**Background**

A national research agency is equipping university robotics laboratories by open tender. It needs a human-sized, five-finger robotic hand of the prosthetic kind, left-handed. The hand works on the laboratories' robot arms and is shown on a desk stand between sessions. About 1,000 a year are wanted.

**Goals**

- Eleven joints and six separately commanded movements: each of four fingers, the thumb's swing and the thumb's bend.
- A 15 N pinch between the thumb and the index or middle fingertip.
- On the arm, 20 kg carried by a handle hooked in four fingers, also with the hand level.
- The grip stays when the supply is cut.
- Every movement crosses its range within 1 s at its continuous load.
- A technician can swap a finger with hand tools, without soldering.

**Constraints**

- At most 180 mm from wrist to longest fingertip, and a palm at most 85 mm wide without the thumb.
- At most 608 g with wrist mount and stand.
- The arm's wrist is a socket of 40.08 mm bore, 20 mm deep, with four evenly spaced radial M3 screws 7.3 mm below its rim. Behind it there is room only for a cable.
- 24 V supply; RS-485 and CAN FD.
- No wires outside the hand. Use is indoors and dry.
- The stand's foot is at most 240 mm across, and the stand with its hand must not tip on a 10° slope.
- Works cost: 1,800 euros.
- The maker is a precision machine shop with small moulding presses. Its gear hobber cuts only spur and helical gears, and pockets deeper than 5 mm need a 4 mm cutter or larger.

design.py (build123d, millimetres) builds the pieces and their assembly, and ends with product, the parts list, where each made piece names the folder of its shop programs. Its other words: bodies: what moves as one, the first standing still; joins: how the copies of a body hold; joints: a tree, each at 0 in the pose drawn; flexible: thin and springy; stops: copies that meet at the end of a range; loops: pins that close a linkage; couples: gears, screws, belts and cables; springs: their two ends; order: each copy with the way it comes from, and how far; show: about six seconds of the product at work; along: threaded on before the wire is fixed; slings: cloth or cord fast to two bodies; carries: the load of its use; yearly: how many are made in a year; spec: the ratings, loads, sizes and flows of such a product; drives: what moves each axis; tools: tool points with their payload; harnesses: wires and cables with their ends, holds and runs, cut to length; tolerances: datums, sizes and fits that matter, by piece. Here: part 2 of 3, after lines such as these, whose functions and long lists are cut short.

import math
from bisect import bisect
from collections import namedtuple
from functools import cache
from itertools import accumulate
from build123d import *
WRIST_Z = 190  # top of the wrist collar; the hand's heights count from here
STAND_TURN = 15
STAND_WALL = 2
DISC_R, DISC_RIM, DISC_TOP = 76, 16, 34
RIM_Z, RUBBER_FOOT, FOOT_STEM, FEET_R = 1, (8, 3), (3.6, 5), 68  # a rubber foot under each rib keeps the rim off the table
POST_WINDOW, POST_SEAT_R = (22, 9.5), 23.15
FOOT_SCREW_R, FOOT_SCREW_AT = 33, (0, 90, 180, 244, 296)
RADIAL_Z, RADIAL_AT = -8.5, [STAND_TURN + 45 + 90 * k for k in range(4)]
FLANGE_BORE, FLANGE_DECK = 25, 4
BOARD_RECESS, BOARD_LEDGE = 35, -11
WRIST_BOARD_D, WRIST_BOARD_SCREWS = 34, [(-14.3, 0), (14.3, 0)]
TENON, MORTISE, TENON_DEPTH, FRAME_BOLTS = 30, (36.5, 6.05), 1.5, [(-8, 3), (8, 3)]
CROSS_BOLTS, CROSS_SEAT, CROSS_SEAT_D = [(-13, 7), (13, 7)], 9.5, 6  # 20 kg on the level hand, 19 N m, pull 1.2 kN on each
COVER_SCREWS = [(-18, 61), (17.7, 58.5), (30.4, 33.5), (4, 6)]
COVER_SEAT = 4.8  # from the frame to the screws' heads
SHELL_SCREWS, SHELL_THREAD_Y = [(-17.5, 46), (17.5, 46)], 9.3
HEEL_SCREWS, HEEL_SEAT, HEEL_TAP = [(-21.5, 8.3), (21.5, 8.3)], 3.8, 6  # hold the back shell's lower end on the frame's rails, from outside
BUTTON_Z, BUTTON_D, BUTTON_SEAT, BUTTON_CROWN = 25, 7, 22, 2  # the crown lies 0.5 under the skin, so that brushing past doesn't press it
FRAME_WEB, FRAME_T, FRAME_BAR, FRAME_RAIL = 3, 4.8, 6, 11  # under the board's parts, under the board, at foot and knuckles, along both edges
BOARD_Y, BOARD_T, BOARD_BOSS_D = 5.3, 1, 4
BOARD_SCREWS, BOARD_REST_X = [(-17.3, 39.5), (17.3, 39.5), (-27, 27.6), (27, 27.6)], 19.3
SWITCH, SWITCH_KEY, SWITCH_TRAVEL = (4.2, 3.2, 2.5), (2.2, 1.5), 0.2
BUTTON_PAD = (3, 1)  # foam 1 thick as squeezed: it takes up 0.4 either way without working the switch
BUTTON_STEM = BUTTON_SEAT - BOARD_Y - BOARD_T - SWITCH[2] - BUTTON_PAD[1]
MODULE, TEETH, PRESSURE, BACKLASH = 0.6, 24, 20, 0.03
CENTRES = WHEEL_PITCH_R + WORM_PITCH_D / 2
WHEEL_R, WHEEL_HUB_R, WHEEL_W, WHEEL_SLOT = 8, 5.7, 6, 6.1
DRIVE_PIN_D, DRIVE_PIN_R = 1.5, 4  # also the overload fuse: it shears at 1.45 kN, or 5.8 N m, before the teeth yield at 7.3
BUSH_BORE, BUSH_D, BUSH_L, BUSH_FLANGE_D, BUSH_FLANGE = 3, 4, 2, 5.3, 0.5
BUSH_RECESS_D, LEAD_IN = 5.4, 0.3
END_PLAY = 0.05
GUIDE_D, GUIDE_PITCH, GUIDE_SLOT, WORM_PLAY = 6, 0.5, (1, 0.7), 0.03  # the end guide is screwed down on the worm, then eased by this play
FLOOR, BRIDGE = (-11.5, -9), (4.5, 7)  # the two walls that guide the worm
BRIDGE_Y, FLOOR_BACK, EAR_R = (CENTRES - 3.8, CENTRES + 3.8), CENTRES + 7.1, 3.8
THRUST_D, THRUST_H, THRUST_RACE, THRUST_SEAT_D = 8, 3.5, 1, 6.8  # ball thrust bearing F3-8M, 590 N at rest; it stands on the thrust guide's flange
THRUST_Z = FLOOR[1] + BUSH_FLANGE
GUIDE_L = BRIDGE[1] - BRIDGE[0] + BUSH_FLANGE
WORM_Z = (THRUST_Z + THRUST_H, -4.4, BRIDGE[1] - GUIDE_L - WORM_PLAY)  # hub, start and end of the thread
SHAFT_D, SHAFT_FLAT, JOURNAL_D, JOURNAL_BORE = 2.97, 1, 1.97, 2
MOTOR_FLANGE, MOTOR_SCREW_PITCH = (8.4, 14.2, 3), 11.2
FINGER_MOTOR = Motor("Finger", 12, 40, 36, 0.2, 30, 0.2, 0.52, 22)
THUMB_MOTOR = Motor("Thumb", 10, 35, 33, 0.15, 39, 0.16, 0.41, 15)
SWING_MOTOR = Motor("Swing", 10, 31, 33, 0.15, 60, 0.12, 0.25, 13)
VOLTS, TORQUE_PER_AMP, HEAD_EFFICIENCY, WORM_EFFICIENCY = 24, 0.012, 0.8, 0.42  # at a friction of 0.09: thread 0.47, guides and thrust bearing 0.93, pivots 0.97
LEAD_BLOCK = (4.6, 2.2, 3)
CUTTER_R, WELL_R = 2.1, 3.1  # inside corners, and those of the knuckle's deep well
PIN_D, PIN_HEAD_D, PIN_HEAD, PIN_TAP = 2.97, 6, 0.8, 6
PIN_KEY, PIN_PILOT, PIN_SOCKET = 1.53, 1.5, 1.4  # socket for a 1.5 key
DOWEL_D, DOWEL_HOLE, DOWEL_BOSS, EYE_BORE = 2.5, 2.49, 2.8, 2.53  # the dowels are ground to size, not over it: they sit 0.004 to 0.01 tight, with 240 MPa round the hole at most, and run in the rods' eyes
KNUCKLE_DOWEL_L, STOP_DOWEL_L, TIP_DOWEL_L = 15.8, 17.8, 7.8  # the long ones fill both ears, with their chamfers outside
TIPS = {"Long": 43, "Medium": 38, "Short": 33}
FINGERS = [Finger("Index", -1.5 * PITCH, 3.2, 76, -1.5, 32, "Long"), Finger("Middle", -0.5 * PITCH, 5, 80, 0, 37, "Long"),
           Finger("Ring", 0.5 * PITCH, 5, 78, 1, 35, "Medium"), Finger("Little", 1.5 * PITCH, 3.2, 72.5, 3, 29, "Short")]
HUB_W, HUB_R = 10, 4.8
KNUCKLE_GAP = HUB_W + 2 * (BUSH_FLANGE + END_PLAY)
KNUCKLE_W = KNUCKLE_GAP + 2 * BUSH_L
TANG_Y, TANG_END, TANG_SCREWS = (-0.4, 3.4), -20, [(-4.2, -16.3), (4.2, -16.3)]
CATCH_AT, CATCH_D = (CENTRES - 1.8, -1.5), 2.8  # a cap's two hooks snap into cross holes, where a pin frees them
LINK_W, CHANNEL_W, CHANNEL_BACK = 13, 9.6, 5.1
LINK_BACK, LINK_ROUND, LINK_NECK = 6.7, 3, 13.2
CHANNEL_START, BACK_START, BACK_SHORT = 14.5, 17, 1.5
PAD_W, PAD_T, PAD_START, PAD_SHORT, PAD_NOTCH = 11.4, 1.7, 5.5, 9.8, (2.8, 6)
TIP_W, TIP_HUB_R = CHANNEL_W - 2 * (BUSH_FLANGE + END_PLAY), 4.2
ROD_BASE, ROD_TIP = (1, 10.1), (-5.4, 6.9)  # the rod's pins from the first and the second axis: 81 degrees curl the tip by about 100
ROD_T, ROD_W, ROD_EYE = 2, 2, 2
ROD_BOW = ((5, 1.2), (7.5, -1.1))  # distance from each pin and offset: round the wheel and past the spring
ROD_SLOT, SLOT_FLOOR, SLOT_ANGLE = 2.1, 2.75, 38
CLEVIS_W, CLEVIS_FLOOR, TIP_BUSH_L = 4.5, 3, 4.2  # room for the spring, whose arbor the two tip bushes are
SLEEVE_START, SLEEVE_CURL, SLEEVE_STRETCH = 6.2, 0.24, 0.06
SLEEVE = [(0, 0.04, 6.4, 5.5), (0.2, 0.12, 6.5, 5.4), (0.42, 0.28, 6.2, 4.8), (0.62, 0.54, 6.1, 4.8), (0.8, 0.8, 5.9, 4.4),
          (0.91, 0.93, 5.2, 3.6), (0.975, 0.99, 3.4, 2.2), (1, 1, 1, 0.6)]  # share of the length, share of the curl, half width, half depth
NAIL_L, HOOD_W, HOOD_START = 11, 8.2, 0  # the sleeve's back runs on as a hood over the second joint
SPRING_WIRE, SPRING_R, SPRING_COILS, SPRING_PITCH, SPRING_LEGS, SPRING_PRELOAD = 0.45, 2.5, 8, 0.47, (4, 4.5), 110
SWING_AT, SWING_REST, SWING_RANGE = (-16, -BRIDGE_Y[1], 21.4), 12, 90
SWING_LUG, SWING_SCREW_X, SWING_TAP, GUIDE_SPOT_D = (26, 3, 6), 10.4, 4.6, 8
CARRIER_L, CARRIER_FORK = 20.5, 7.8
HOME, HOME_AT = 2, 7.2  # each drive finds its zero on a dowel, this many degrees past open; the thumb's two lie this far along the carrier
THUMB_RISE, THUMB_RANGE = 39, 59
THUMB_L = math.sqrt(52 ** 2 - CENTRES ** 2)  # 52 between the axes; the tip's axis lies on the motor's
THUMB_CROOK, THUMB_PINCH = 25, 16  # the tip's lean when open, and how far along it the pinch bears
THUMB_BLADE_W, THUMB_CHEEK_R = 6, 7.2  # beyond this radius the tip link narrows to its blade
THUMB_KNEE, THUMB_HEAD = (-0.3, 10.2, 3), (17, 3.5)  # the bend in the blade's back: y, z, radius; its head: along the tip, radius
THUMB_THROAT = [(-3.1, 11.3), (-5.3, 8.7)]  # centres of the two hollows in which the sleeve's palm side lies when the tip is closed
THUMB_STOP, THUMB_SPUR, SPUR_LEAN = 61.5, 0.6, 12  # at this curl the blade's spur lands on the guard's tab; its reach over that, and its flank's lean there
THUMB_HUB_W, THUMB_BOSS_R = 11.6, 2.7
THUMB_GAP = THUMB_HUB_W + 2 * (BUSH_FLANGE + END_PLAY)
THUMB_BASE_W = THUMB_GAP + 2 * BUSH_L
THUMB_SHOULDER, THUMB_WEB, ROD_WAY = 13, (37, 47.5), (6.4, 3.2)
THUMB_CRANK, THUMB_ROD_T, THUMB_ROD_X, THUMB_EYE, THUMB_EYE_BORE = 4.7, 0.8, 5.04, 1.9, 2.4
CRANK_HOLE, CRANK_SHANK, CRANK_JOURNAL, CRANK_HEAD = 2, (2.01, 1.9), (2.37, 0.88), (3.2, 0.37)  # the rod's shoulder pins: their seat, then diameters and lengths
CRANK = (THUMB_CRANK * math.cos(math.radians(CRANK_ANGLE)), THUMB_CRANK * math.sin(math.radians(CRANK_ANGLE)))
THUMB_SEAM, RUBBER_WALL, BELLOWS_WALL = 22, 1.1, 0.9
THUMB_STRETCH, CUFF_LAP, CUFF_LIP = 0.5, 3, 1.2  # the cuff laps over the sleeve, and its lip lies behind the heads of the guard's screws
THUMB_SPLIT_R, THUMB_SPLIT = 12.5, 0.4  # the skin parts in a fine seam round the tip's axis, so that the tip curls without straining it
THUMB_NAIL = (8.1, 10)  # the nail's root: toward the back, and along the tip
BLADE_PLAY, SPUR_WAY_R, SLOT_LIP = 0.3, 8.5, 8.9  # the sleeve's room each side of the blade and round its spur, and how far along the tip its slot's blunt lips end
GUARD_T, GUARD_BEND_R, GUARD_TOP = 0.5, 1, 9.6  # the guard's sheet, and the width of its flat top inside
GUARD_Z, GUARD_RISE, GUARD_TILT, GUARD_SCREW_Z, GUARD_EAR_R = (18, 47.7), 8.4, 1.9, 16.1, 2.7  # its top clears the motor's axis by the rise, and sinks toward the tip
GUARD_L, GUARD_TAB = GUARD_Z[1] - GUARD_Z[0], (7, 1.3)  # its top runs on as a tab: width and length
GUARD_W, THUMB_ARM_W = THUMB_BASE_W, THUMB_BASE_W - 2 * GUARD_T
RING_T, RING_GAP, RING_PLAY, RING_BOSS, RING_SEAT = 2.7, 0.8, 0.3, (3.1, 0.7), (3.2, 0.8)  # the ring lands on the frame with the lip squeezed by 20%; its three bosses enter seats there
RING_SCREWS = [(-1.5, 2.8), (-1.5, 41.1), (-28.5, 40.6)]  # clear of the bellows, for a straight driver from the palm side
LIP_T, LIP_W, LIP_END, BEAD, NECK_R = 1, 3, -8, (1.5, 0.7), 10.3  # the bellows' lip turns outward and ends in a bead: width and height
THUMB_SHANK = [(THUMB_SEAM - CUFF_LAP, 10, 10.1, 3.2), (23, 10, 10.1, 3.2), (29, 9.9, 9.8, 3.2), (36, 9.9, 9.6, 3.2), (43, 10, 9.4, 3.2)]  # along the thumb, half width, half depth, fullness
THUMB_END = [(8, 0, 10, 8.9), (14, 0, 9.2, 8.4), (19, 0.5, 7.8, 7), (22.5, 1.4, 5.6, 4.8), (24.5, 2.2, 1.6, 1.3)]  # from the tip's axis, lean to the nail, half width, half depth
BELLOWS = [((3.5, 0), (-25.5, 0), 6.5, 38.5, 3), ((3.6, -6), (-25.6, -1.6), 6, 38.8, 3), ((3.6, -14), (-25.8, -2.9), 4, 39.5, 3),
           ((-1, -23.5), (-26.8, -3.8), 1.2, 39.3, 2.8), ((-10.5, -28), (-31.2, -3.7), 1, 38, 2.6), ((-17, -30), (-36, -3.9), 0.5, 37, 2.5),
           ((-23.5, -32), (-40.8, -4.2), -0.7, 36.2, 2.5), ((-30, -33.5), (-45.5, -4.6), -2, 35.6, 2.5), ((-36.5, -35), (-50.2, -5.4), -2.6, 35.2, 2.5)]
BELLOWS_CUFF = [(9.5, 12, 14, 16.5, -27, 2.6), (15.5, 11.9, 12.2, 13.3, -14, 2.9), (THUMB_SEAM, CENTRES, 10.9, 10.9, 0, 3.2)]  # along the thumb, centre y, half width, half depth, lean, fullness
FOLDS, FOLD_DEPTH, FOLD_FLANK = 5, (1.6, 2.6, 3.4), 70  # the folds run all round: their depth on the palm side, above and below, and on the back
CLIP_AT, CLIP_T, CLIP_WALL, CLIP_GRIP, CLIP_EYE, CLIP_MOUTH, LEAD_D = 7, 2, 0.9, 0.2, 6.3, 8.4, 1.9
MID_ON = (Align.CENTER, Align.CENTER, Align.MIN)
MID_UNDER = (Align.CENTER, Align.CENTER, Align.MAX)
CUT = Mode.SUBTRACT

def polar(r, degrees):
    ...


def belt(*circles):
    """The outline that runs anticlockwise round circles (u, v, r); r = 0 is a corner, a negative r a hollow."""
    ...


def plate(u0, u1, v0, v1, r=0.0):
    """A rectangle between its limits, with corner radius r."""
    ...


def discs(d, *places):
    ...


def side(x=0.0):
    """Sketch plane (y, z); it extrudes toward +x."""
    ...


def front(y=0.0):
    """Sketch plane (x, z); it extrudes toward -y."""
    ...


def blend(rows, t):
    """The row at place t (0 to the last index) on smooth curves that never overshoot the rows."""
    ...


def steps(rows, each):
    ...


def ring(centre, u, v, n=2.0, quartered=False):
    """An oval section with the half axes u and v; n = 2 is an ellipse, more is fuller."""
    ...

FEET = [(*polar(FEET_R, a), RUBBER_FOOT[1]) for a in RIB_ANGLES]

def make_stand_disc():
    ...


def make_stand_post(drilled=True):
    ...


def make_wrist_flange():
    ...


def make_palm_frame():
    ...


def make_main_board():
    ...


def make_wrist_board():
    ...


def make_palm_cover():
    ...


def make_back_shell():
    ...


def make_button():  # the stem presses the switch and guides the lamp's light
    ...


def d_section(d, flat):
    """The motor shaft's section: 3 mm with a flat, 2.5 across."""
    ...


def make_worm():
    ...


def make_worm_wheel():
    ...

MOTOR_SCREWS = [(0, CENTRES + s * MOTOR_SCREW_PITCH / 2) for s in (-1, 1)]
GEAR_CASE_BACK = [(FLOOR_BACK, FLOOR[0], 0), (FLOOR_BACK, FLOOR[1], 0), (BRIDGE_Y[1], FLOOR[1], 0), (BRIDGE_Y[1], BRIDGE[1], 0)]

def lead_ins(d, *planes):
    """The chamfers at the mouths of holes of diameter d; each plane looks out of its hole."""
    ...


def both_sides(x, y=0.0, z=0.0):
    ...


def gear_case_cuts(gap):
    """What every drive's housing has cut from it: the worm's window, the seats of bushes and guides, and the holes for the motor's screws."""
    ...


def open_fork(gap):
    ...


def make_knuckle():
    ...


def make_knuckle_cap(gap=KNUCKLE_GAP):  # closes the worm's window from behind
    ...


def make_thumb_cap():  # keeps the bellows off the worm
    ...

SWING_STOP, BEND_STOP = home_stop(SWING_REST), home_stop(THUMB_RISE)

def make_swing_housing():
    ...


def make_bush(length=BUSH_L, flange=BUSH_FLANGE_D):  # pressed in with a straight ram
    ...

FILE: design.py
def make_end_guide():  # M6 x 0.5; its threadlocker holds about 0.8 N m, ten times the worm's drag
    with BuildPart() as guide:
        Cylinder(GUIDE_D / 2, GUIDE_L, align=MID_UNDER)
        Box(2 * GUIDE_D, *GUIDE_SLOT, align=MID_UNDER, mode=CUT)
        Hole(JOURNAL_BORE / 2)
    return guide.part


def pin_head():
    with BuildPart() as head:
        with BuildSketch(Plane.XZ):
            with BuildLine():
                Polyline((1.5, PIN_HEAD), (0, PIN_HEAD), (0, 0), (PIN_HEAD_D / 2, 0), (PIN_HEAD_D / 2, 0.3))
                RadiusArc((PIN_HEAD_D / 2, 0.3), (1.5, PIN_HEAD), -2.5)
            make_face()
        revolve(axis=Axis.Z)
    return head.part


def make_pivot_pin(width):
    """A headed pin for a joint of that width, tapped M2 in its far end for the screw that closes it."""
    length = width + 2 * END_PLAY
    with BuildPart() as pin:
        Cylinder(PIN_D / 2, length, align=MID_UNDER)
        chamfer(pin.edges().sort_by(Axis.Z)[0], 0.15)
        add(pin_head())
        extrude(Plane.XY.offset(-length) * discs(2), PIN_TAP, mode=CUT)
        with BuildSketch(Plane.XY.offset(PIN_HEAD)):  # a key holds the pin while its screw is turned
            RegularPolygon(PIN_KEY / 2, 6, major_radius=False)
        extrude(amount=-PIN_SOCKET, mode=CUT)
        extrude(Plane.XY.offset(PIN_HEAD) * discs(PIN_PILOT), -PIN_SOCKET - 0.4, mode=CUT)
    return pin.part


# ---------------------------------------------------------------- fingers
def link_outline(length):
    """The hollow behind the neck meets the knuckle's dowel at home."""
    dowel = Vector(ROD_BASE).rotate(Axis.Z, HOME)
    hollow = dowel + dowel.normalized().rotate(Axis.Z, -90) * (CUTTER_R - DOWEL_D / 2)
    return belt((0, 0, HUB_R), (hollow.X, hollow.Y, -CUTTER_R), (LINK_BACK - 1.5, LINK_NECK + 1.8, 1.5), (LINK_BACK - 3, length - 2, 3), (0, length, HUB_R))


def link_mouth(length):
    """Where the link's back ends between its ears, for the fingertip's hood."""
    return plate(-CHANNEL_W / 2, CHANNEL_W / 2, length - BACK_SHORT, length + 10, CUTTER_R)


def link_relief():
    """Where the link's sides step in to pass between the knuckle's ears."""
    return belt((-9, -9, 0), (12, -9, 0), (12, LINK_NECK, 0), (*ROD_BASE, LINK_NECK - ROD_BASE[1]), (-9, 2.5, 0))


def make_first_link(length):
    with BuildPart() as link:
        extrude(side() * link_outline(length), LINK_W / 2, both=True)
        extrude(plate(-LINK_W / 2, LINK_W / 2, -20, LINK_BACK, LINK_ROUND), 60, both=True, mode=Mode.INTERSECT)
        for s in (1, -1):
            extrude(side(s * HUB_W / 2) * link_relief(), s * 3, mode=CUT)
        extrude(front() * plate(-WHEEL_SLOT / 2, WHEEL_SLOT / 2, -10, BACK_START, CUTTER_R), 10, both=True, mode=CUT)
        extrude(front(CHANNEL_BACK) * plate(-CHANNEL_W / 2, CHANNEL_W / 2, CHANNEL_START, length + 10, CUTTER_R), 15, mode=CUT)
        extrude(front() * link_mouth(length), -10, mode=CUT)
        extrude(side() * discs(BUSH_BORE, (0, 0), (0, length)), LINK_W, both=True, mode=CUT)
        extrude(side() * discs(DRIVE_PIN_D, (0, DRIVE_PIN_R)), LINK_W, both=True, mode=CUT)
    return link.part


def make_link_pad(length):
    end = length - PAD_SHORT
    with BuildPart() as pad:
        extrude(front(-HUB_R) * plate(-PAD_W / 2, PAD_W / 2, PAD_START, end, 1.4), PAD_T)
        fillet(pad.edges().group_by(Axis.Y)[0], 1.2)
        extrude(front(-HUB_R) * plate(-CHANNEL_W / 2, CHANNEL_W / 2, CHANNEL_START, end - 0.3, CUTTER_R), -1.2)  # plugs the channel
        extrude(front() * plate(-PAD_NOTCH[0] / 2, PAD_NOTCH[0] / 2, end - PAD_NOTCH[1], end + 3, 1), 10, mode=CUT)
    return pad.part


def blade(length):
    """The corners of the blade that carries a fingertip's sleeve."""
    return (2.4, SLEEVE_START, 0), (-0.8 * SLEEVE_CURL * length + 0.6, length - 8.5, 1.2), (-3.8, ROD_TIP[1] + 5.1, 0)


def tip_outline(length):
    back, end, palm = blade(length)
    return belt((0, 0, TIP_HUB_R), back, end, (palm[0] - CUTTER_R, palm[1], -CUTTER_R), (*ROD_TIP, DOWEL_BOSS))


def clevis():
    return side() * plate(-10, 10, -10, CLEVIS_FLOOR)


def make_tip_link(length):
    with BuildPart() as link:
        extrude(side() * tip_outline(length), TIP_W / 2, both=True)
        extrude(side() * (Rot(0, 0, SLOT_ANGLE) * plate(-12, SLOT_FLOOR, -15, 15)), ROD_SLOT / 2, both=True, mode=CUT)
        extrude(clevis(), CLEVIS_W / 2, both=True, mode=CUT)
        extrude(side() * (discs(BUSH_D) + discs(DOWEL_HOLE, ROD_TIP)), TIP_W, both=True, mode=CUT)
        add(lead_ins(BUSH_D, *both_sides(TIP_W / 2)), mode=CUT)
    return link.part


@cache
def tip_skin(length):
    """A fingertip's outside, with its hood, its nail and the three notches on each side."""
    rows = [(SLEEVE_START + t * (length - SLEEVE_START), -curl * SLEEVE_CURL * length, w, d) for t, curl, w, d in steps(SLEEVE, 2)]
    z0, y0, _, d0 = min(rows, key=lambda r: abs(r[0] - (length - NAIL_L)))
    z1, y1, _, d1 = rows[-3]
    with BuildPart() as skin:
        loft([ring((0, y, z), (w, 0, 0), (0, d, 0), 2.6) for z, y, w, d in rows])
        with BuildSketch() as hood:
            add(ring((0, rows[0][1], 0), (rows[0][2] - 0.05, 0, 0), (0, rows[0][3] - 0.05, 0), 2.6))
            add(plate(-HOOD_W / 2, HOOD_W / 2, 0, 10), mode=Mode.INTERSECT)
        extrude(Plane.XY.offset(HOOD_START) * hood.sketch, SLEEVE_START - HOOD_START)
        bed = Plane((0, y0 + d0 - 0.8, z0), x_dir=(-1, 0, 0), z_dir=(0, z1 - z0, y0 + d0 - 1.1 - y1 - d1))
        extrude(bed * plate(-4.8, 4.8, 0, NAIL_L + 6, 3), 3, mode=CUT)
        for s in (1, -1):
            with Locations(*[Location((s * 5.9, 4.1 - 0.25 * k, SLEEVE_START + 1.6 + 2 * k), (-20, 0, s * 35)) for k in range(3)]):
                Box(3.2, 8, 0.8, mode=CUT)
    return skin.part


def tip_socket(length):
    """The room for the blade inside the sleeve, and the notch for the rod's eye."""
    outline = offset(tip_outline(length) + plate(-10, -2, 0, ROD_TIP[1] + DOWEL_BOSS + 0.2), -SLEEVE_STRETCH / 2, kind=Kind.INTERSECTION)
    with BuildPart() as socket:
        extrude(side() * outline, (TIP_W - SLEEVE_STRETCH) / 2, both=True)
    return socket.part


def make_tip_sleeve(length):
    socket = tip_socket(length)
    with BuildPart() as sleeve:
        add(tip_skin(length))
        add(socket, mode=CUT)
    return sleeve.part


def rod_length(link):
    return math.dist(ROD_BASE, (ROD_TIP[0], link + ROD_TIP[1]))


THUMB_ROD_L = math.hypot(CENTRES - 2 * CRANK[0], THUMB_L)


def rod_outline(length, eye, bow):
    line = [(0, 0), *([(bow[0][0], -bow[0][1]), (length - bow[1][0], -bow[1][1])] if bow else []), (length, 0)]
    with BuildSketch() as outline:
        for a, b in zip(line, line[1:]):
            SlotCenterPoint(((a[0] + b[0]) / 2, (a[1] + b[1]) / 2), b, ROD_W)
        with Locations(line[0], line[-1]):
            Circle(eye)
        necks = [v for v in outline.vertices() if 0 < v.X < length and min(abs(math.dist((v.X, v.Y), p) - eye) for p in (line[0], line[-1])) < 1e-4]
        fillet(necks, 1)
    return outline.sketch


def make_rod(length, thick=ROD_T, eye=ROD_EYE, bow=ROD_BOW, bore=EYE_BORE):
    with BuildPart() as rod:
        extrude(rod_outline(length, eye, bow), thick)
        extrude(discs(bore, (0, 0), (length, 0)), thick, mode=CUT)
        if bow:  # a finger's dowels must find the eyes unseen
            add(lead_ins(bore, Plane((0, 0, thick)), Plane((length, 0, thick))), mode=CUT)
    return rod.part


def make_thumb_rod():
    return make_rod(THUMB_ROD_L, THUMB_ROD_T, THUMB_EYE, None, THUMB_EYE_BORE)


def make_crank_pin():  # pressed in to its shoulder; its head keeps the thumb's rod on, and the housing's arm lies over the head
    with BuildPart() as pin:
        extrude(discs(CRANK_SHANK[0]), -CRANK_SHANK[1])
        chamfer(pin.edges().sort_by(Axis.Z)[0], 0.1)
        extrude(discs(CRANK_JOURNAL[0]), CRANK_JOURNAL[1])
        extrude(Plane.XY.offset(CRANK_JOURNAL[1]) * discs(CRANK_HEAD[0]), CRANK_HEAD[1])
    return pin.part


def spring_legs():
    """Tip and root of each leg: one lies on the link's back wall, the other on the floor of the tip's clevis."""
    legs = []
    for s, (y, z) in ((1, (CHANNEL_BACK - SPRING_WIRE / 2, -SPRING_LEGS[0])), (-1, (-SPRING_LEGS[1], CLEVIS_FLOOR - SPRING_WIRE / 2))):
        x = -s * (SPRING_COILS + 0.2) * SPRING_PITCH / 2
        legs.append((Vector(x, y, z), Vector(x, *polar(SPRING_R, math.degrees(math.atan2(z, y) + s * math.acos(SPRING_R / math.hypot(y, z)))))))
    return legs


def make_play_spring():
    with BuildPart() as spring:
        with BuildSketch(side()):
            Circle(SPRING_R + SPRING_WIRE / 2 + 0.01)
            Circle(SPRING_R - SPRING_WIRE / 2 - 0.01, mode=CUT)
        extrude(amount=(SPRING_COILS + 1.2) * SPRING_PITCH / 2, both=True)
        for tip, root in spring_legs():
            extrude(Plane(root, z_dir=tip - root) * discs(SPRING_WIRE), (tip - root).length)
    return spring.part


# ---------------------------------------------------------------- thumb
# The thumb housing in the carrier's frame, whose x points up and whose z runs out from the swing axis
THUMB_ON_CARRIER = Plane((0, 0, CARRIER_L), x_dir=(0, 1, 0), z_dir=(math.sin(math.radians(THUMB_RISE)), 0, math.cos(math.radians(THUMB_RISE)))).location
BEND_WHEEL_TURN = 360 / TEETH  # puts the drive pin on the carrier's side, away from the working teeth


def on_carrier(y, z):
    p = (THUMB_ON_CARRIER * Pos(0, y, z)).position
    return p.X, p.Z


SWING_DRIVE_PIN = polar(DRIVE_PIN_R, 90 - SWING_REST)
CARRIER_ROD_PIN = on_carrier(*CRANK)
CARRIER_DRIVE_PIN = on_carrier(*polar(DRIVE_PIN_R, -90 - BEND_WHEEL_TURN))


def carrier_outline():
    half = HUB_W / 2
    return belt((-half, -half, 0), (half, -half, 0), (0, CARRIER_L, half), (*CARRIER_ROD_PIN, THUMB_EYE), (0, CARRIER_L, half))


def bend_fork():
    return side() * plate(-WHEEL_SLOT / 2, WHEEL_SLOT / 2, CARRIER_L - CARRIER_FORK, CARRIER_L + 12, CUTTER_R)


def make_thumb_carrier():
    half, clear = HUB_W / 2, CARRIER_FORK
    with BuildPart() as carrier:
        extrude(front() * carrier_outline(), half, both=True)
        extrude(side() * belt((0, 0, half), (0, 2 * CARRIER_L, half)), 10, both=True, mode=Mode.INTERSECT)
        extrude(front() * discs(2 * THUMB_BOSS_R, (0, CARRIER_L)), THUMB_HUB_W / 2, both=True)
        extrude(front() * plate(-WHEEL_SLOT / 2, WHEEL_SLOT / 2, -10, clear, CUTTER_R), 10, both=True, mode=CUT)
        extrude(bend_fork(), 10, both=True, mode=CUT)
        extrude(side() * (discs(BUSH_BORE) + discs(DRIVE_PIN_D, SWING_DRIVE_PIN)), 10, both=True, mode=CUT)
        extrude(front() * (discs(BUSH_BORE, (0, CARRIER_L)) + discs(DRIVE_PIN_D, CARRIER_DRIVE_PIN) + discs(CRANK_HOLE, CARRIER_ROD_PIN)), 10, both=True, mode=CUT)
    return carrier.part


THUMB_BACK = CENTRES + CHANNEL_BACK + 1


def thumb_housing_outline():
    r, arm = CUTTER_R, BRIDGE_Y[1]
    return belt((0, 0, EAR_R), (BEND_STOP[0], -BEND_STOP[1], DOWEL_BOSS), (6.4, -BRIDGE[1] - r, -r),
                *[(y, -z, 0) for y, z, _ in GEAR_CASE_BACK[::-1]], (arm, -FLOOR[0], 0), (arm + r, THUMB_WEB[0] - 5, -r),
                (THUMB_BACK - 2, THUMB_WEB[0] - 0.5, 2), (THUMB_BACK - 2, THUMB_WEB[1], 2), (CENTRES, THUMB_L, 3.6), (CENTRES - 6.7, r - FLOOR[0], -r), (CENTRES - 7.4, -1.2 - FLOOR[0], 1))


def make_thumb_housing():
    r, gap, cradle = CUTTER_R, THUMB_GAP / 2, THUMB_MOTOR.d / 2 + 0.2
    with BuildPart() as housing:
        extrude(side() * thumb_housing_outline(), THUMB_BASE_W / 2, both=True)
        with BuildSketch(Plane.XY.offset(THUMB_SHOULDER)):  # the arms slim down to pass inside the sleeve
            Rectangle(40, 40)
            add(plate(-THUMB_ARM_W / 2, THUMB_ARM_W / 2, -10, THUMB_BACK, LINK_ROUND), mode=CUT)
        extrude(amount=50, mode=CUT)
        extrude(Rot(0, 180, 0) * open_fork(THUMB_GAP), 15, mode=CUT)
        add(Rot(0, 180, 0) * gear_case_cuts(THUMB_GAP), mode=CUT)
        extrude(front(CENTRES + 3) * plate(-gap, gap, -FLOOR[0], 70, r), 20, mode=CUT)
        extrude(front(CENTRES + CHANNEL_BACK) * plate(-cradle, cradle, 20, 70), 20, mode=CUT)
        extrude(front(20) * (plate(-gap, gap, -FLOOR[0], THUMB_WEB[0], r) + plate(-gap, gap, THUMB_WEB[1], 70, r)), 30, mode=CUT)
        extrude(front(ROD_WAY[0]) * plate(gap - ROD_WAY[1], gap, -12, 20), 20, mode=CUT)  # way for the rod
        extrude(side() * (discs(BUSH_BORE, (CENTRES, THUMB_L)) + discs(DOWEL_HOLE, (BEND_STOP[0], -BEND_STOP[1]))), 10, both=True, mode=CUT)
        extrude(side() * (discs(CATCH_D, (CATCH_AT[0], -CATCH_AT[1])) + discs(1.6, (CENTRES, GUARD_SCREW_Z))), 10, both=True, mode=CUT)
    return housing.part


def thumb_tip_outline():
    """The blade runs under the thumb's back and hooks forward into the tip; its spur meets the end of the guard's tab."""
    tab = (GUARD_ON_THUMB * Pos(0, 0, GUARD_L + GUARD_TAB[1])).position
    edge = Vector(tab.Y - CENTRES, tab.Z - THUMB_L)
    hollow = edge - Vector(*polar(CUTTER_R, 90 - SPUR_LEAN))
    spur, hollow = (p.rotate(Axis.Z, -THUMB_STOP) for p in (Vector(edge.X - THUMB_SPUR, hollow.Y + CUTTER_R), hollow))
    return belt((0, 0, EAR_R), THUMB_KNEE, (*polar(THUMB_HEAD[0], 90 + THUMB_CROOK), THUMB_HEAD[1]), *[(*p, -CUTTER_R) for p in THUMB_THROAT],
                (spur.X, spur.Y, 0), (hollow.X, hollow.Y, -CUTTER_R), (-CRANK[0], CRANK[1], THUMB_EYE))


def make_thumb_tip_link():
    with BuildPart() as link:
        extrude(side() * thumb_tip_outline(), HUB_W / 2, both=True)
        for s in (1, -1):
            extrude(side(s * THUMB_BLADE_W / 2) * (discs(50) - discs(2 * THUMB_CHEEK_R)), s * HUB_W, mode=CUT)
        extrude(side() * discs(2 * THUMB_BOSS_R), THUMB_HUB_W / 2, both=True)
        extrude(clevis(), CLEVIS_W / 2, both=True, mode=CUT)
        extrude(side() * (discs(BUSH_D) + discs(CRANK_HOLE, (-CRANK[0], CRANK[1]))), 10, both=True, mode=CUT)
    return link.part


GUARD_ON_THUMB = Pos(0, CENTRES - GUARD_RISE, GUARD_Z[0]) * Rot(-GUARD_TILT, 0, 0)
GUARD_HOLES = [(d, tuple((GUARD_ON_THUMB.inverse() * Pos(0, CENTRES, z)).position)[1:]) for d, z in ((1.8, GUARD_SCREW_Z), (3.2, THUMB_L))]


def guard_section(out):
    """The guard's inside, or with its thickness its outside: a flat top, two slopes and two legs."""
    r, half, top = GUARD_BEND_R, THUMB_ARM_W / 2, GUARD_TOP / 2
    back = r * math.tan(math.pi / 8)
    right = [(top - back, r, r + out), (half - r, half - top + back, r + out), (half + out, 2 * GUARD_RISE, 0)]
    return belt(*right, *[(-x, y, k) for x, y, k in right[::-1]])


def guard_side():
    """The guard from the side, with an ear for its screw and one for the tip's pin."""
    ears = belt(*[(*at, GUARD_EAR_R) for _, at in GUARD_HOLES])
    return plate(-1, GUARD_RISE - 1, 0, GUARD_L) + ears - [discs(d, at) for d, at in GUARD_HOLES]


def guard_tab():
    return plate(-GUARD_TAB[0] / 2, GUARD_TAB[0] / 2, GUARD_L - 1, GUARD_L + GUARD_TAB[1], 0.5)


def make_thumb_guard():  # takes the grip over motor, lead and rod, and leads it into the housing's arms; its tab stops the tip link 3 degrees past closed
    with BuildPart() as guard:
        extrude(guard_section(GUARD_T) - guard_section(0), 50, both=True)
        extrude(side() * guard_side(), GUARD_W, both=True, mode=Mode.INTERSECT)
        extrude(front() * guard_tab(), GUARD_T)
    return guard.part


def make_lead_clip():  # springs over the bending motor and grips its lead
    r = THUMB_MOTOR.d / 2
    with BuildPart() as clip:
        with BuildSketch():
            add(belt((0, 0, r + CLIP_WALL), (0, -CLIP_EYE, LEAD_D / 2 + CLIP_WALL)))
            Circle(r - CLIP_GRIP, mode=CUT)
            add(plate(0, 2 * r, -CLIP_MOUTH / 2, CLIP_MOUTH / 2) + plate(r - 2, 2 * r, -2 * r, 2 * r), mode=CUT)
            add(belt((0, -CLIP_EYE, LEAD_D / 2), (0, 2 - r, 0)), mode=CUT)
        extrude(amount=CLIP_T)
    return clip.part


def thumb_ring(y, z, half_width, half_depth, lean, n):
    return ring((0, y, z), (half_width, 0, 0), (0, *polar(half_depth, lean)), n)

def thumb_rows():
    """The sleeve's sections: centre y and z, half width, half depth, lean, fullness."""
    along, across = Vector(*polar(1, 90 + THUMB_CROOK)), Vector(*polar(1, THUMB_CROOK))
    ends = [(Vector(CENTRES, THUMB_L) + along * s + across * lean, w, d) for s, lean, w, d in THUMB_END]
    return [*((CENTRES, z, w, d, 0, n) for z, w, d, n in THUMB_SHANK), (CENTRES, THUMB_L, 10.4, 9.4, THUMB_CROOK / 2, 3), *((p.X, p.Y, w, d, THUMB_CROOK, 2.6) for p, w, d in ends)]


TIP_ON_THUMB = Pos(0, CENTRES, THUMB_L) * Rot(THUMB_CROOK, 0, 0)


@cache
def thumb_skin():
    with BuildPart() as skin:
        loft([thumb_ring(*r) for r in steps(thumb_rows(), 2)])
        bed = TIP_ON_THUMB * Pos(0, *THUMB_NAIL) * Rot(8, 0, 0)
        extrude(bed * (front() * plate(-5.6, 5.6, 0, 20, 3.5)), -3, mode=CUT)  # the nail
    return skin.part


@cache
def thumb_shank():
    """The thumb's skin from the cuff to the round end over which the tip sleeve passes."""
    r = THUMB_SPLIT_R - THUMB_SPLIT
    with BuildPart() as shank:
        add(thumb_skin())
        extrude(side() * belt((CENTRES, 0, r), (CENTRES, THUMB_L, r)), 15, both=True, mode=Mode.INTERSECT)
    return shank.part


@cache
def thumb_socket():
    """The room inside the thumb's sleeve, which ends in a slot for the blade; two pads in it grip the guard's legs, and button over the heads of the tip's pin."""
    rows, half, axis = steps(thumb_rows(), 2)[:-2], THUMB_BLADE_W / 2 + BLADE_PLAY, (CENTRES, THUMB_L)
    slot = plate(-half, half, -20, 20)
    with BuildPart() as socket:
        loft([thumb_ring(y, z - (k == 0), w - RUBBER_WALL, d - RUBBER_WALL, lean, n) for k, (y, z, w, d, lean, n) in enumerate(rows)])
        extrude(TIP_ON_THUMB * Pos(0, 0, THUMB_END[0][0]) * (discs(30) - slot), 20, mode=CUT)
        extrude(TIP_ON_THUMB * Pos(0, 0, SLOT_LIP) * slot, 20)
        for s in (1, -1):
            extrude(side(s * (GUARD_W - THUMB_STRETCH) / 2) * plate(-5, 20, 10, THUMB_L + THUMB_SPLIT_R), s * 5, mode=CUT)
        extrude(side() * discs(PIN_HEAD_D, axis), GUARD_W / 2 + END_PLAY + PIN_HEAD, both=True)
        extrude(side() * (discs(2 * SPUR_WAY_R, axis) & plate(0, CENTRES, 0, 70)), half, both=True)
    return socket.part


def make_thumb_sleeve():
    with BuildPart() as sleeve:
        add(thumb_shank())
        add(thumb_socket(), mode=CUT)
    return sleeve.part


@cache
def thumb_tip_hollows():
    """All that lies behind the tip sleeve, whose back edge is the nail's root; and its socket, which slides straight onto the blade's head."""
    nail, (at, r) = Vector(THUMB_NAIL).normalized() * THUMB_L, THUMB_HEAD
    knee, grip = Vector(THUMB_KNEE[:2]).rotate(Axis.Z, -THUMB_CROOK), SLEEVE_STRETCH / 2
    with BuildPart() as behind:
        extrude(side() * (discs(2 * THUMB_SPLIT_R) + belt((0, 0, 0), (-THUMB_L, 0, 0), (0, -THUMB_L, 0), (nail.X, 0, 0), (nail.X, nail.Y, 0))), 25, both=True)
    with BuildPart() as socket:
        extrude(side() * belt((grip - r, 0, 0), (knee.X, knee.Y, THUMB_KNEE[2] - grip), (0, at, r - grip)), THUMB_BLADE_W / 2 - grip, both=True)
    return behind.part, socket.part


def make_thumb_tip_sleeve():
    skin, hollows = TIP_ON_THUMB.inverse() * thumb_skin(), thumb_tip_hollows()
    with BuildPart() as sleeve:
        add(skin)
        for hollow in hollows:
            add(hollow, mode=CUT)
    return sleeve.part


SWING = Plane(SWING_AT, x_dir=(0, 0, 1), z_dir=(-1, 0, 0)).location
CARRIER = SWING * Rot(SWING_REST, 0, 0)
THUMB = CARRIER * THUMB_ON_CARRIER


@cache
def bellows_body(wall=0.0):
    """The bellows from the frame's face to the thumb's seam, or with a wall the room inside it."""
    rows = [((p[0] + q[0]) / 2, (p[1] + q[1]) / 2, (z0 + z1) / 2, (q[0] - p[0]) / 2, (q[1] - p[1]) / 2, 0, 0, 0, (z1 - z0) / 2, n) for p, q, z0, z1, n in BELLOWS]
    frame = Plane(THUMB)
    for z, y, w, d, lean, n in BELLOWS_CUFF:
        a, b = polar(-d, lean)
        rows.append((*frame.from_local_coords((0, y, z)), *(frame.x_dir * w), *(frame.y_dir * a + frame.z_dir * b), n))

    def section(t, sunk=0.0, slope=0):
        """The section at row t, sunk by that share of a fold's depth; the wall stays even on a flank of that slope."""
        r = blend(rows, t)
        centre, u, v = Vector(r[:3]), Vector(r[3:6]), Vector(r[6:9])
        out, ahead = polar(BELLOWS_WALL / 2 - wall, slope)
        palm, crown, back = (sunk * depth + BELLOWS_WALL / 2 - out for depth in FOLD_DEPTH)
        centre += u.normalized() * ((palm - back) / 2) + v.cross(u).normalized() * (ahead - 0.2 * (t == 0) * bool(wall))
        return ring(centre, u - u.normalized() * ((palm + back) / 2), v - v.normalized() * crown, r[9], True)

    def arc(t, valley, turns):
        """Sections round the crest or the valley at row t; a turn of 1 reaches the middle of its flank."""
        flank = polar(1, FOLD_FLANK)
        for turn in turns:
            c, s = polar(1, turn * FOLD_FLANK)
            sunk = (1 - c) / (1 - flank[0]) / 2
            yield section(t + s / flank[1] / 4, *((1 - sunk, -turn * FOLD_FLANK) if valley else (sunk, turn * FOLD_FLANK)))

    first, last, turns = len(BELLOWS) - FOLDS, len(BELLOWS) - 1, (-1, -0.5, 0, 0.5, 1)
    runs = [[section(t / 2) for t in range(2 * first)]]
    for t in range(first, last + 1):
        runs += [list(arc(t - 0.5, False, turns[2 * (t == first):])), list(arc(t, True, turns))]
    runs += [list(arc(last + 0.5, False, turns[:3])), [section(t / 2) for t in range(2 * last + 1, 2 * len(rows) - 1)]]
    flanks = [face for run in runs for face in Shell.make_loft([s.outer_wire() for s in run]).faces()]
    return Solid(Shell([runs[0][0], *flanks, runs[-1][-1]]))


def round_neck(out, end=20):
    """The U that lies so far outside the bellows' neck; it ends square on the side where the swing motor passes."""
    _, (x, _), z0, z1, _ = BELLOWS[0]
    return belt((end, z0 - out, 0), (end, z1 + out, 0), (x + NECK_R, z1 - NECK_R, NECK_R + out), (x + NECK_R, z0 + NECK_R, NECK_R + out))


def ring_outline():
    low, high, corner = RING_SCREWS
    return belt((*low, 2.5), (*high, 2.5), (*corner, 3), (-32, 35, 3), (-23.3, 21, 12), (-20.5, 14.5, 12), (-20, 2.3, 2))


def ring_recesses():
    """Outline and depth of the recess for the bellows' lip, and of the groove for its bead."""
    recess = round_neck(LIP_W + RING_PLAY, LIP_END + 1.5)
    groove = (recess - round_neck(LIP_W - BEAD[0] - 0.4)).face()
    return [(face.fillet_2d(1.05, face.vertices().group_by(Axis.X)[-1]), depth) for face, depth in ((recess, RING_GAP), (groove, LIP_T + BEAD[1]))]


def make_bellows_ring():  # a horseshoe: it slides round the bellows' neck from the side, drops over the bead, and is screwed down in plain sight
    with BuildPart() as ring:
        extrude(ring_outline(), RING_T)
        chamfer(ring.faces().sort_by(Axis.Z)[-1].edges(), LEAD_IN)
        extrude(discs(RING_BOSS[0], *RING_SCREWS), -RING_BOSS[1])
        extrude(round_neck(RING_PLAY), RING_T, mode=CUT)
        for outline, depth in ring_recesses():
            extrude(outline, depth, dir=(0, 0, 1), mode=CUT)
        extrude(discs(1.8, *RING_SCREWS), RING_T, both=True, mode=CUT)
    return ring.part


@cache
def bellows_skin():
    """The bellows with its lip, before it is hollowed."""
    with BuildPart() as skin:
        add(bellows_body())
        extrude(front() * round_neck(LIP_W, LIP_END), LIP_T)
        extrude(front() * (round_neck(LIP_W, LIP_END) - round_neck(LIP_W - BEAD[0])), LIP_T + BEAD[1], dir=(0, -1, 0))
    return skin.part


@cache
def bellows_hollows():
    """The room inside; the cuff's mouth with its seat for the sleeve, and the arch over the swing motor."""
    (start, w, d, n), half = THUMB_SHANK[0], (GUARD_W - THUMB_STRETCH) / 2
    with BuildPart() as room:
        add(bellows_body(BELLOWS_WALL))
        extrude(THUMB * (Plane.XY.offset(start - CUFF_LIP) * plate(-20, 20, -10, 30)), 10, mode=CUT)
    with BuildPart() as openings:
        extrude(THUMB * thumb_ring(CENTRES, start, w, d, 0, n), CUFF_LAP + 1, dir=Plane(THUMB).z_dir)
        extrude(THUMB * (Plane.XY.offset(start - CUFF_LIP - 0.5) * plate(-half, half, CENTRES - GUARD_RISE - GUARD_T, FLOOR_BACK, 5)), CUFF_LAP)
        extrude(side(-3) * plate(SWING_AT[1] + CENTRES - 5.5, 8, SWING_AT[2] - 5.5, SWING_AT[2] + 5.5, 5), 10)
    return room.part, openings.part


def make_thumb_bellows():  # Shore A 20; with its folds drawn out it has 49 of skin or more from ring to cuff, as much as the full swing asks
    with BuildPart() as bellows:
        add(bellows_skin())
        for hollow in bellows_hollows():
            add(hollow, mode=CUT)
    return bellows.part


# ---------------------------------------------------------------- bought parts
def make_gearmotor(kind, side_lead=False):
    """Flange, planetary head, coreless motor and encoder; the flange's face is z = 0."""
    (wide, long, thick), d, length = MOTOR_FLANGE, kind.d, kind.length
    with BuildPart() as motor:
        extrude(plate(-wide / 2, wide / 2, -long / 2, long / 2, 3), -thick)
        extrude(Plane.XY.offset(-thick) * discs(d), -11.5)
        extrude(Plane.XY.offset(-thick) * discs(d - 0.3), thick - length)
        extrude(Plane.XY.offset(-length) * discs(d), 3.5)
        extrude(discs(BUSH_D - 0.03), 0.45)
        if side_lead:
            extrude(Plane.XY.offset(-length) * plate(-LEAD_BLOCK[0] / 2, LEAD_BLOCK[0] / 2, -d / 2 - LEAD_BLOCK[1], 0), LEAD_BLOCK[2])
        extrude(discs(BUSH_BORE), 6, both=True, mode=CUT)
        extrude(discs(1.6, (0, MOTOR_SCREW_PITCH / 2), (0, -MOTOR_SCREW_PITCH / 2)), -thick, mode=CUT)
    return motor.part


def make_motor_shaft():  # ordered with a flat for the worm, and a round journal beyond it
    with BuildPart() as shaft:
        extrude(Plane.XY.offset(-5.95) * discs(SHAFT_D), 5.95 + WORM_Z[0] - FLOOR[0] - 0.3)
        extrude(d_section(SHAFT_D, SHAFT_FLAT - 0.02), WORM_Z[2] - FLOOR[0] - 0.3)
        extrude(discs(JOURNAL_D), BRIDGE[1] - GUIDE_SLOT[1] - 0.1 - FLOOR[0])
    return shaft.part


def make_thrust_bearing():  # the standing washer with balls and cage
    with BuildPart() as bearing:
        extrude(discs(THRUST_D), THRUST_RACE)
        extrude(discs(THRUST_D - 0.4), THRUST_H - THRUST_RACE)
        Hole(BUSH_BORE / 2 + 0.1)
    return bearing.part


def make_thrust_race():  # the washer that turns with the worm
    with BuildPart() as race:
        extrude(Plane.XY.offset(THRUST_H) * discs(THRUST_D - 0.2), -THRUST_RACE)
        Hole(BUSH_BORE / 2)
    return race.part


def make_dowel(d, length, bore=0.0):
    with BuildPart() as dowel:
        Cylinder(d / 2, length, align=MID_ON)
        chamfer(dowel.edges().filter_by(GeomType.CIRCLE), d / 10)
        if bore:
            Hole(bore / 2)
    return dowel.part


def make_screw(d, length, head_d, head_h, crown, key=0.0, point=0.0):
    """A screw with a hexagon socket of that key, or else a cross recess."""
    with BuildPart() as screw:
        tip = [(0.2, -length, 0), (d / 2, point - length, 0)] if point else [(0.38 * d, -length, 0), (d / 2, 0.12 * d - length, 0)]
        revolve(Plane.XZ * belt((0, -length, 0), *tip, (d / 2, 0, 0), (head_d / 2, 0, 0), (head_d / 2 - crown, head_h - crown, crown), (0, head_h, 0)), Axis.Z)
        with BuildSketch(Plane.XY.offset(head_h)):
            if key:
                RegularPolygon(key / 2, 6, major_radius=False)
            else:
                Rectangle(d, d / 4)
                Rectangle(d / 4, d)
        extrude(amount=-0.55 * head_h, mode=CUT)
    return screw.part


def make_pivot_screw():
    with BuildPart() as screw:
        add(pin_head())
        Cylinder(1, 4, align=MID_UNDER)
        with BuildSketch(Plane.XY.offset(PIN_HEAD)):
            RegularPolygon(1.3 / 2, 6, major_radius=False)
        extrude(amount=-0.7, mode=CUT)
    return screw.part


def make_rubber_foot():
    with BuildPart() as foot:
        extrude(discs(RUBBER_FOOT[0]), -RUBBER_FOOT[1])
        fillet(foot.edges().sort_by(Axis.Z)[0], 0.6)
        extrude(discs(FOOT_STEM[0] + 0.04), FOOT_STEM[1])
        chamfer(foot.edges().sort_by(Axis.Z)[-1], 0.6)
    return foot.part


def make_button_pad():
    with BuildPart() as pad:
        extrude(discs(BUTTON_PAD[0]), BUTTON_PAD[1])
    return pad.part


def make_switch():
    with BuildPart() as switch:
        Box(SWITCH[0], SWITCH[1], 1.7, align=MID_ON)
        extrude(Plane.XY.offset(SWITCH[2]) * discs(SWITCH_KEY[0] + 0.05), -SWITCH_KEY[1] - SWITCH_TRAVEL, mode=CUT)
    return switch.part


def make_switch_key():
    with BuildPart() as key:
        extrude(Plane.XY.offset(SWITCH[2]) * discs(SWITCH_KEY[0]), -SWITCH_KEY[1])
    return key.part


# ---------------------------------------------------------------- where everything lies
HAND = Pos(0, 0, WRIST_Z)
STAND = Rot(0, 0, STAND_TURN)
ALONG_X, AGAINST_X, FORWARD, BACKWARD, DOWNWARD = Rot(0, 90, 0), Rot(0, -90, 0), Rot(90, 0, 0), Rot(-90, 0, 0), Rot(180, 0, 0)
KNUCKLES = [HAND * Pos(f.x, f.y, f.z) * Rot(0, f.fan, 0) for f in FINGERS]
THUMB_AT = HAND * THUMB
DRIVES = [*KNUCKLES, HAND * SWING, THUMB_AT * Rot(0, 180, 0)]
WHEEL_TURNS = [0] * 5 + [BEND_WHEEL_TURN]
TIP_AXES = [*(k * Pos(0, 0, f.link) for k, f in zip(KNUCKLES, FINGERS)), THUMB_AT * Pos(0, CENTRES, THUMB_L)]
MOTORS = [d * Pos(0, CENTRES, FLOOR[0]) for d in DRIVES]
GAPS = [KNUCKLE_GAP] * 5 + [THUMB_GAP]
TIP_WIDTHS = [TIP_W] * 4 + [THUMB_HUB_W]


def rod_place(x, a, b):
    return Plane((x, *a), x_dir=(0, b[0] - a[0], b[1] - a[1]), z_dir=(1, 0, 0)).location


RODS = [k * rod_place(-ROD_T / 2, ROD_BASE, (ROD_TIP[0], f.link + ROD_TIP[1])) for k, f in zip(KNUCKLES, FINGERS)]

if __name__ == "__main__":
    knuckle, cap, worm, wheel, bush, spring = make_knuckle(), make_knuckle_cap(), make_worm(), make_worm_wheel(), make_bush(), make_play_spring()
    links, pads, rods = ([make(f.link) for f in FINGERS] for make in (make_first_link, make_link_pad, lambda link: make_rod(rod_length(link))))
    tips, sleeves = ({size: make(length) for size, length in TIPS.items()} for make in (make_tip_link, make_tip_sleeve))
    end_guide, tip_bush, crank_pin, rubber_foot = make_end_guide(), make_bush(TIP_BUSH_L), make_crank_pin(), make_rubber_foot()
    base_pin, second_pin, thumb_pin, pivot_screw = make_pivot_pin(KNUCKLE_W), make_pivot_pin(LINK_W), make_pivot_pin(THUMB_BASE_W), make_pivot_screw()
    finger_motor, shaft, frame_bolt = make_gearmotor(FINGER_MOTOR), make_motor_shaft(), make_screw(3, 8, 5.5, 3, 0.3, 2.5)
    drive_pin, long_dowel, short_dowel = make_dowel(DRIVE_PIN_D, HUB_W, 0.9), make_dowel(DOWEL_D, KNUCKLE_DOWEL_L), make_dowel(DOWEL_D, TIP_DOWEL_L)
    thrust_guide, thrust_bearing, thrust_race = make_bush(flange=THRUST_SEAT_D), make_thrust_bearing(), make_thrust_race()
    ring_screw, guard_screw = make_screw(1.6, 6, 3.2, 1.3, 0.7), make_screw(1.6, 3, 3.2, 1.3, 0.7)
    motor_screw, short_m2, long_m2 = make_screw(1.6, 5, 3, 1.6, 0.15, 1.5), make_screw(2, 6, 3.8, 2, 0.2, 1.5), make_screw(2, 8, 3.8, 2, 0.2, 1.5)
    board_screw, cover_screw, wrist_screw = make_screw(1.6, 4, 3.2, 1.3, 0.7), make_screw(1.6, 8, 3.2, 1.3, 0.7), make_screw(2, 4, 4, 1.6, 0.9)
    flange_screw, shell_screw, stand_screw = make_screw(3, 8, 5.7, 1.65, 1.4, 2), make_screw(2.2, 16, 4.2, 1.8, 0.8, point=1.8), make_screw(2.9, 13, 5.5, 2.4, 1, point=2.3)
    assembly = Compound(children=[
        STAND * make_stand_disc(),  # Stand disc-1
        *[STAND * Pos(*p) * rubber_foot for p in FEET],  # Rubber foot
        STAND * make_stand_post(),  # Stand post-1
        *[STAND * Pos(*polar(FOOT_SCREW_R, a), DISC_TOP - STAND_WALL) * DOWNWARD * stand_screw for a in FOOT_SCREW_AT],  # Stand screw
        HAND * make_wrist_flange(),  # Wrist flange-1
        *[HAND * Rot(0, 0, a) * Pos(POST_SEAT_R, 0, RADIAL_Z) * ALONG_X * flange_screw for a in RADIAL_AT],  # Flange screw
        *[HAND * Pos(*p, -FLANGE_DECK) * DOWNWARD * frame_bolt for p in FRAME_BOLTS],  # Frame bolt
        *[HAND * Pos(x, CROSS_SEAT, z) * BACKWARD * frame_bolt for x, z in CROSS_BOLTS],  # Frame bolt
        HAND * Pos(0, 0, BOARD_LEDGE - BOARD_T) * make_wrist_board(),  # Wrist board-1
        *[HAND * Pos(*p, BOARD_LEDGE - BOARD_T) * DOWNWARD * wrist_screw for p in WRIST_BOARD_SCREWS],  # Wrist board screw
        HAND * make_palm_frame(),  # Palm frame-1
        HAND * Plane((0, BOARD_Y, 0), x_dir=(-1, 0, 0), z_dir=(0, 1, 0)).location * make_main_board(),  # Main board-1
        *[HAND * Pos(x, BOARD_Y + BOARD_T, z) * BACKWARD * board_screw for x, z in BOARD_SCREWS],  # Board screw
        HAND * front().location * make_bellows_ring(),  # Bellows ring-1
        *[HAND * Pos(x, -RING_T, z) * FORWARD * ring_screw for x, z in RING_SCREWS],  # Ring screw
        HAND * Pos(0, BOARD_Y + BOARD_T, BUTTON_Z) * BACKWARD * make_switch(),  # Switch-1
        HAND * Pos(0, BOARD_Y + BOARD_T, BUTTON_Z) * BACKWARD * make_switch_key(),  # Switch key-1
        HAND * Pos(0, BUTTON_SEAT, BUTTON_Z) * BACKWARD * make_button(),  # Button-1
        HAND * Pos(0, BUTTON_SEAT - BUTTON_STEM, BUTTON_Z) * FORWARD * make_button_pad(),  # Button pad-1
        HAND * make_back_shell(),  # Back shell-1
        *[HAND * Pos(x, 0, z) * FORWARD * shell_screw for x, z in SHELL_SCREWS],  # Shell screw
        HAND * make_palm_cover(),  # Palm cover-1
        *[HAND * Pos(x, -COVER_SEAT, z) * FORWARD * cover_screw for x, z in COVER_SCREWS],  # Cover screw
        *[HAND * Pos(x, FRAME_RAIL + HEEL_SEAT, z) * BACKWARD * cover_screw for x, z in HEEL_SCREWS],  # Cover screw
        *[k * knuckle for k in KNUCKLES],  # Knuckle
        *[k * cap for k in KNUCKLES],  # Knuckle cap
        *[KNUCKLES[i] * Pos(x, -FINGERS[i].y, z) * FORWARD * short_m2 for i in (0, 3) for x, z in TANG_SCREWS],  # Housing screw
        *[DRIVES[4] * Pos(s * SWING_SCREW_X, BRIDGE_Y[1] - SWING_LUG[1], 0) * FORWARD * short_m2 for s in (1, -1)],  # Housing screw
        *[KNUCKLES[i] * Pos(x, -FINGERS[i].y, z) * FORWARD * long_m2 for i in (1, 2) for x, z in TANG_SCREWS],  # Long housing screw
        *[m * finger_motor for m in MOTORS[:4]],  # Finger gearmotor
        *[m * shaft for m in MOTORS[:4]],  # Finger motor shaft
        MOTORS[4] * make_gearmotor(SWING_MOTOR, True),  # Swing gearmotor-1
        MOTORS[4] * shaft,  # Swing motor shaft-1
        MOTORS[5] * make_gearmotor(THUMB_MOTOR, True),  # Thumb gearmotor-1
        MOTORS[5] * shaft,  # Thumb motor shaft-1
        *[d * Pos(*p, FLOOR[1]) * motor_screw for d in DRIVES for p in MOTOR_SCREWS],  # Motor screw
        *[d * Pos(0, CENTRES, 0) * worm for d in DRIVES],  # Worm
        *[d * Pos(0, CENTRES, FLOOR[1]) * thrust_guide for d in DRIVES],  # Thrust guide
        *[d * Pos(0, CENTRES, THRUST_Z) * thrust_bearing for d in DRIVES],  # Thrust bearing
        *[d * Pos(0, CENTRES, THRUST_Z) * thrust_race for d in DRIVES],  # Thrust race
        *[d * Pos(0, CENTRES, BRIDGE[1]) * end_guide for d in DRIVES],  # End guide
        *[d * Rot(a, 0, 0) * side().location * wheel for d, a in zip(DRIVES, WHEEL_TURNS)],  # Worm wheel
        *[d * Rot(a, 0, 0) * Pos(-HUB_W / 2, 0, DRIVE_PIN_R) * ALONG_X * drive_pin for d, a in zip(DRIVES, WHEEL_TURNS)],  # Drive pin
        *[d * p.location * bush for d, gap in zip(DRIVES, GAPS) for p in both_sides(gap / 2 + BUSH_L - BUSH_FLANGE)],  # Pivot bush
        *[t * p.location * tip_bush for t, w in zip(TIP_AXES, TIP_WIDTHS) for p in both_sides(w / 2)],  # Tip bush
        *[d * Pos(KNUCKLE_W / 2 + END_PLAY, 0, 0) * ALONG_X * base_pin for d in DRIVES[:5]],  # Base pin
        *[t * Pos(LINK_W / 2 + END_PLAY, 0, 0) * ALONG_X * second_pin for t in TIP_AXES[:4]],  # Second pin
        DRIVES[5] * Pos(THUMB_BASE_W / 2 + END_PLAY, 0, 0) * ALONG_X * thumb_pin,  # Thumb base pin-1
        TIP_AXES[4] * Pos(GUARD_W / 2 + END_PLAY, 0, 0) * ALONG_X * thumb_pin,  # Thumb tip pin-1
        *[d * Pos(-gap / 2 - BUSH_L - END_PLAY, 0, 0) * AGAINST_X * pivot_screw for d, gap in zip(DRIVES, GAPS)],  # Pivot screw
        *[t * Pos(-w / 2 - END_PLAY, 0, 0) * AGAINST_X * pivot_screw for t, w in zip(TIP_AXES, [LINK_W] * 4 + [GUARD_W])],  # Pivot screw
        KNUCKLES[0] * links[0],  # Index link-1
        KNUCKLES[1] * links[1],  # Middle link-1
        KNUCKLES[2] * links[2],  # Ring link-1
        KNUCKLES[3] * links[3],  # Little link-1
        KNUCKLES[0] * pads[0],  # Index pad-1
        KNUCKLES[1] * pads[1],  # Middle pad-1
        KNUCKLES[2] * pads[2],  # Ring pad-1
        KNUCKLES[3] * pads[3],  # Little pad-1
        RODS[0] * rods[0],  # Index rod-1
        RODS[1] * rods[1],  # Middle rod-1
        RODS[2] * rods[2],  # Ring rod-1
        RODS[3] * rods[3],  # Little rod-1
        *[k * Pos(-KNUCKLE_DOWEL_L / 2, *ROD_BASE) * ALONG_X * long_dowel for k in KNUCKLES],  # Knuckle dowel
        DRIVES[4] * Pos(-KNUCKLE_DOWEL_L / 2, *SWING_STOP) * ALONG_X * long_dowel,  # Knuckle dowel-5
        DRIVES[5] * Pos(-STOP_DOWEL_L / 2, *BEND_STOP) * ALONG_X * make_dowel(DOWEL_D, STOP_DOWEL_L),  # Stop dowel-1
        *[t * Pos(-TIP_DOWEL_L / 2, *ROD_TIP) * ALONG_X * short_dowel for t in TIP_AXES[:4]],  # Tip dowel
        *[t * tips["Long"] for t in TIP_AXES[:2]],  # Long tip link
        TIP_AXES[2] * tips["Medium"],  # Medium tip link-1
        TIP_AXES[3] * tips["Short"],  # Short tip link-1
        *[t * sleeves["Long"] for t in TIP_AXES[:2]],  # Long tip sleeve
        TIP_AXES[2] * sleeves["Medium"],  # Medium tip sleeve-1
        TIP_AXES[3] * sleeves["Short"],  # Short tip sleeve-1
        *[t * spring for t in TIP_AXES],  # Play spring
        DRIVES[4] * make_swing_housing(),  # Swing housing-1
        HAND * CARRIER * make_thumb_carrier(),  # Thumb carrier-1
        THUMB_AT * make_thumb_housing(),  # Thumb housing-1
        DRIVES[5] * make_thumb_cap(),  # Thumb cap-1
        TIP_AXES[4] * make_thumb_tip_link(),  # Thumb tip link-1
        THUMB_AT * rod_place(THUMB_ROD_X, CRANK, (CENTRES - CRANK[0], THUMB_L + CRANK[1])) * make_thumb_rod(),  # Thumb rod-1
        *[p * Pos(HUB_W / 2, s * CRANK[0], CRANK[1]) * ALONG_X * crank_pin for p, s in ((THUMB_AT, 1), (TIP_AXES[4], -1))],  # Crank pin
        THUMB_AT * Pos(0, CENTRES, CLIP_AT - FLOOR[0] - CLIP_T / 2) * make_lead_clip(),  # Lead clip-1
        THUMB_AT * GUARD_ON_THUMB * make_thumb_guard(),  # Thumb guard-1
        *[THUMB_AT * p.location * guard_screw for p in both_sides(GUARD_W / 2, CENTRES, GUARD_SCREW_Z)],  # Guard screw
        THUMB_AT * make_thumb_sleeve(),  # Thumb sleeve-1
        THUMB_AT * TIP_ON_THUMB * make_thumb_tip_sleeve(),  # Thumb tip sleeve-1
        HAND * make_thumb_bellows(),  # Thumb bellows-1
    ])


# ---------------------------------------------------------------- product
def point(place, *p):
    return [round(v, 4) for v in (place * Pos(*p)).position]


def way(place, *v):
    return [round(b - a, 4) for a, b in zip(place.position, (place * Pos(*v)).position)]


def put(copies, place, *moves):
    """A step of the order; the moves lead from the place outward."""
    return {"put": [copies] if isinstance(copies, str) else copies, "path": [way(place, *m) for m in moves]}


def numbered(name, *numbers):
    return [f"{name}-{n}" for n in numbers]


def hinge(name, on, moves, place, at=(0, 0, 0), axis=(1, 0, 0), **more):
    return {"name": name, "type": "hinge", "on": on, "moves": moves, "at": point(place, *at), "axis": way(place, *axis), **more}


def made(name, material, finish, **more):
    return {name: {"folder": name.lower().replace(" ", "_"), "material": material, "finish": finish, **more}}


def guide_thread(start, end, y=CENTRES, male=False):
    return [{"male": male, "d": GUIDE_D, "pitch": GUIDE_PITCH, "from": [0, y, start], "to": [0, y, end]}]


def close_fit(size, d, *places):
    """Holds round faces of diameter d to that band; each place lies on the axis of one."""
    return {"features": [{"at": [round(v, 3) for v in at], "d": round(d, 3), "size": size} for at in places]}


def dowel_seats(width, y, z):
    return close_fit("H5", DOWEL_HOLE, *((s * (width - BUSH_L) / 2, y, z) for s in (1, -1)))


# A 15 N pinch asks 1.5 N m of a finger where it meets the thumb (1.7 at most) and 1.2 of the thumb, coupled tips counted; they give 1.81 and 1.31.
# At the current limits the heads pass 0.18, 0.13 and 0.08 N m, under their brief ratings. A grip takes that for under a second; then the worm holds it with the motor off.
# A finger's wheel bears about 340 MPa on its flanks at rated torque and 500 in the pinch; under a handle's 20 kg it stands still at 690, where hard-drawn CuSn8 dents at 800.
def rating(motor):
    """What a motor gives at its joint, through its gearhead and the worm; the speed is that at rated torque, and a third more unloaded."""
    ratio = motor.head * TEETH
    gain, speed = TORQUE_PER_AMP * ratio * HEAD_EFFICIENCY * WORM_EFFICIENCY, (VOLTS - motor.amps * motor.ohms) / TORQUE_PER_AMP / ratio
    return {"rated": round(motor.amps * gain, 2), "peak": round(min(motor.limit * gain, motor.brief * TEETH * WORM_EFFICIENCY), 2), "speed": round(math.degrees(speed))}
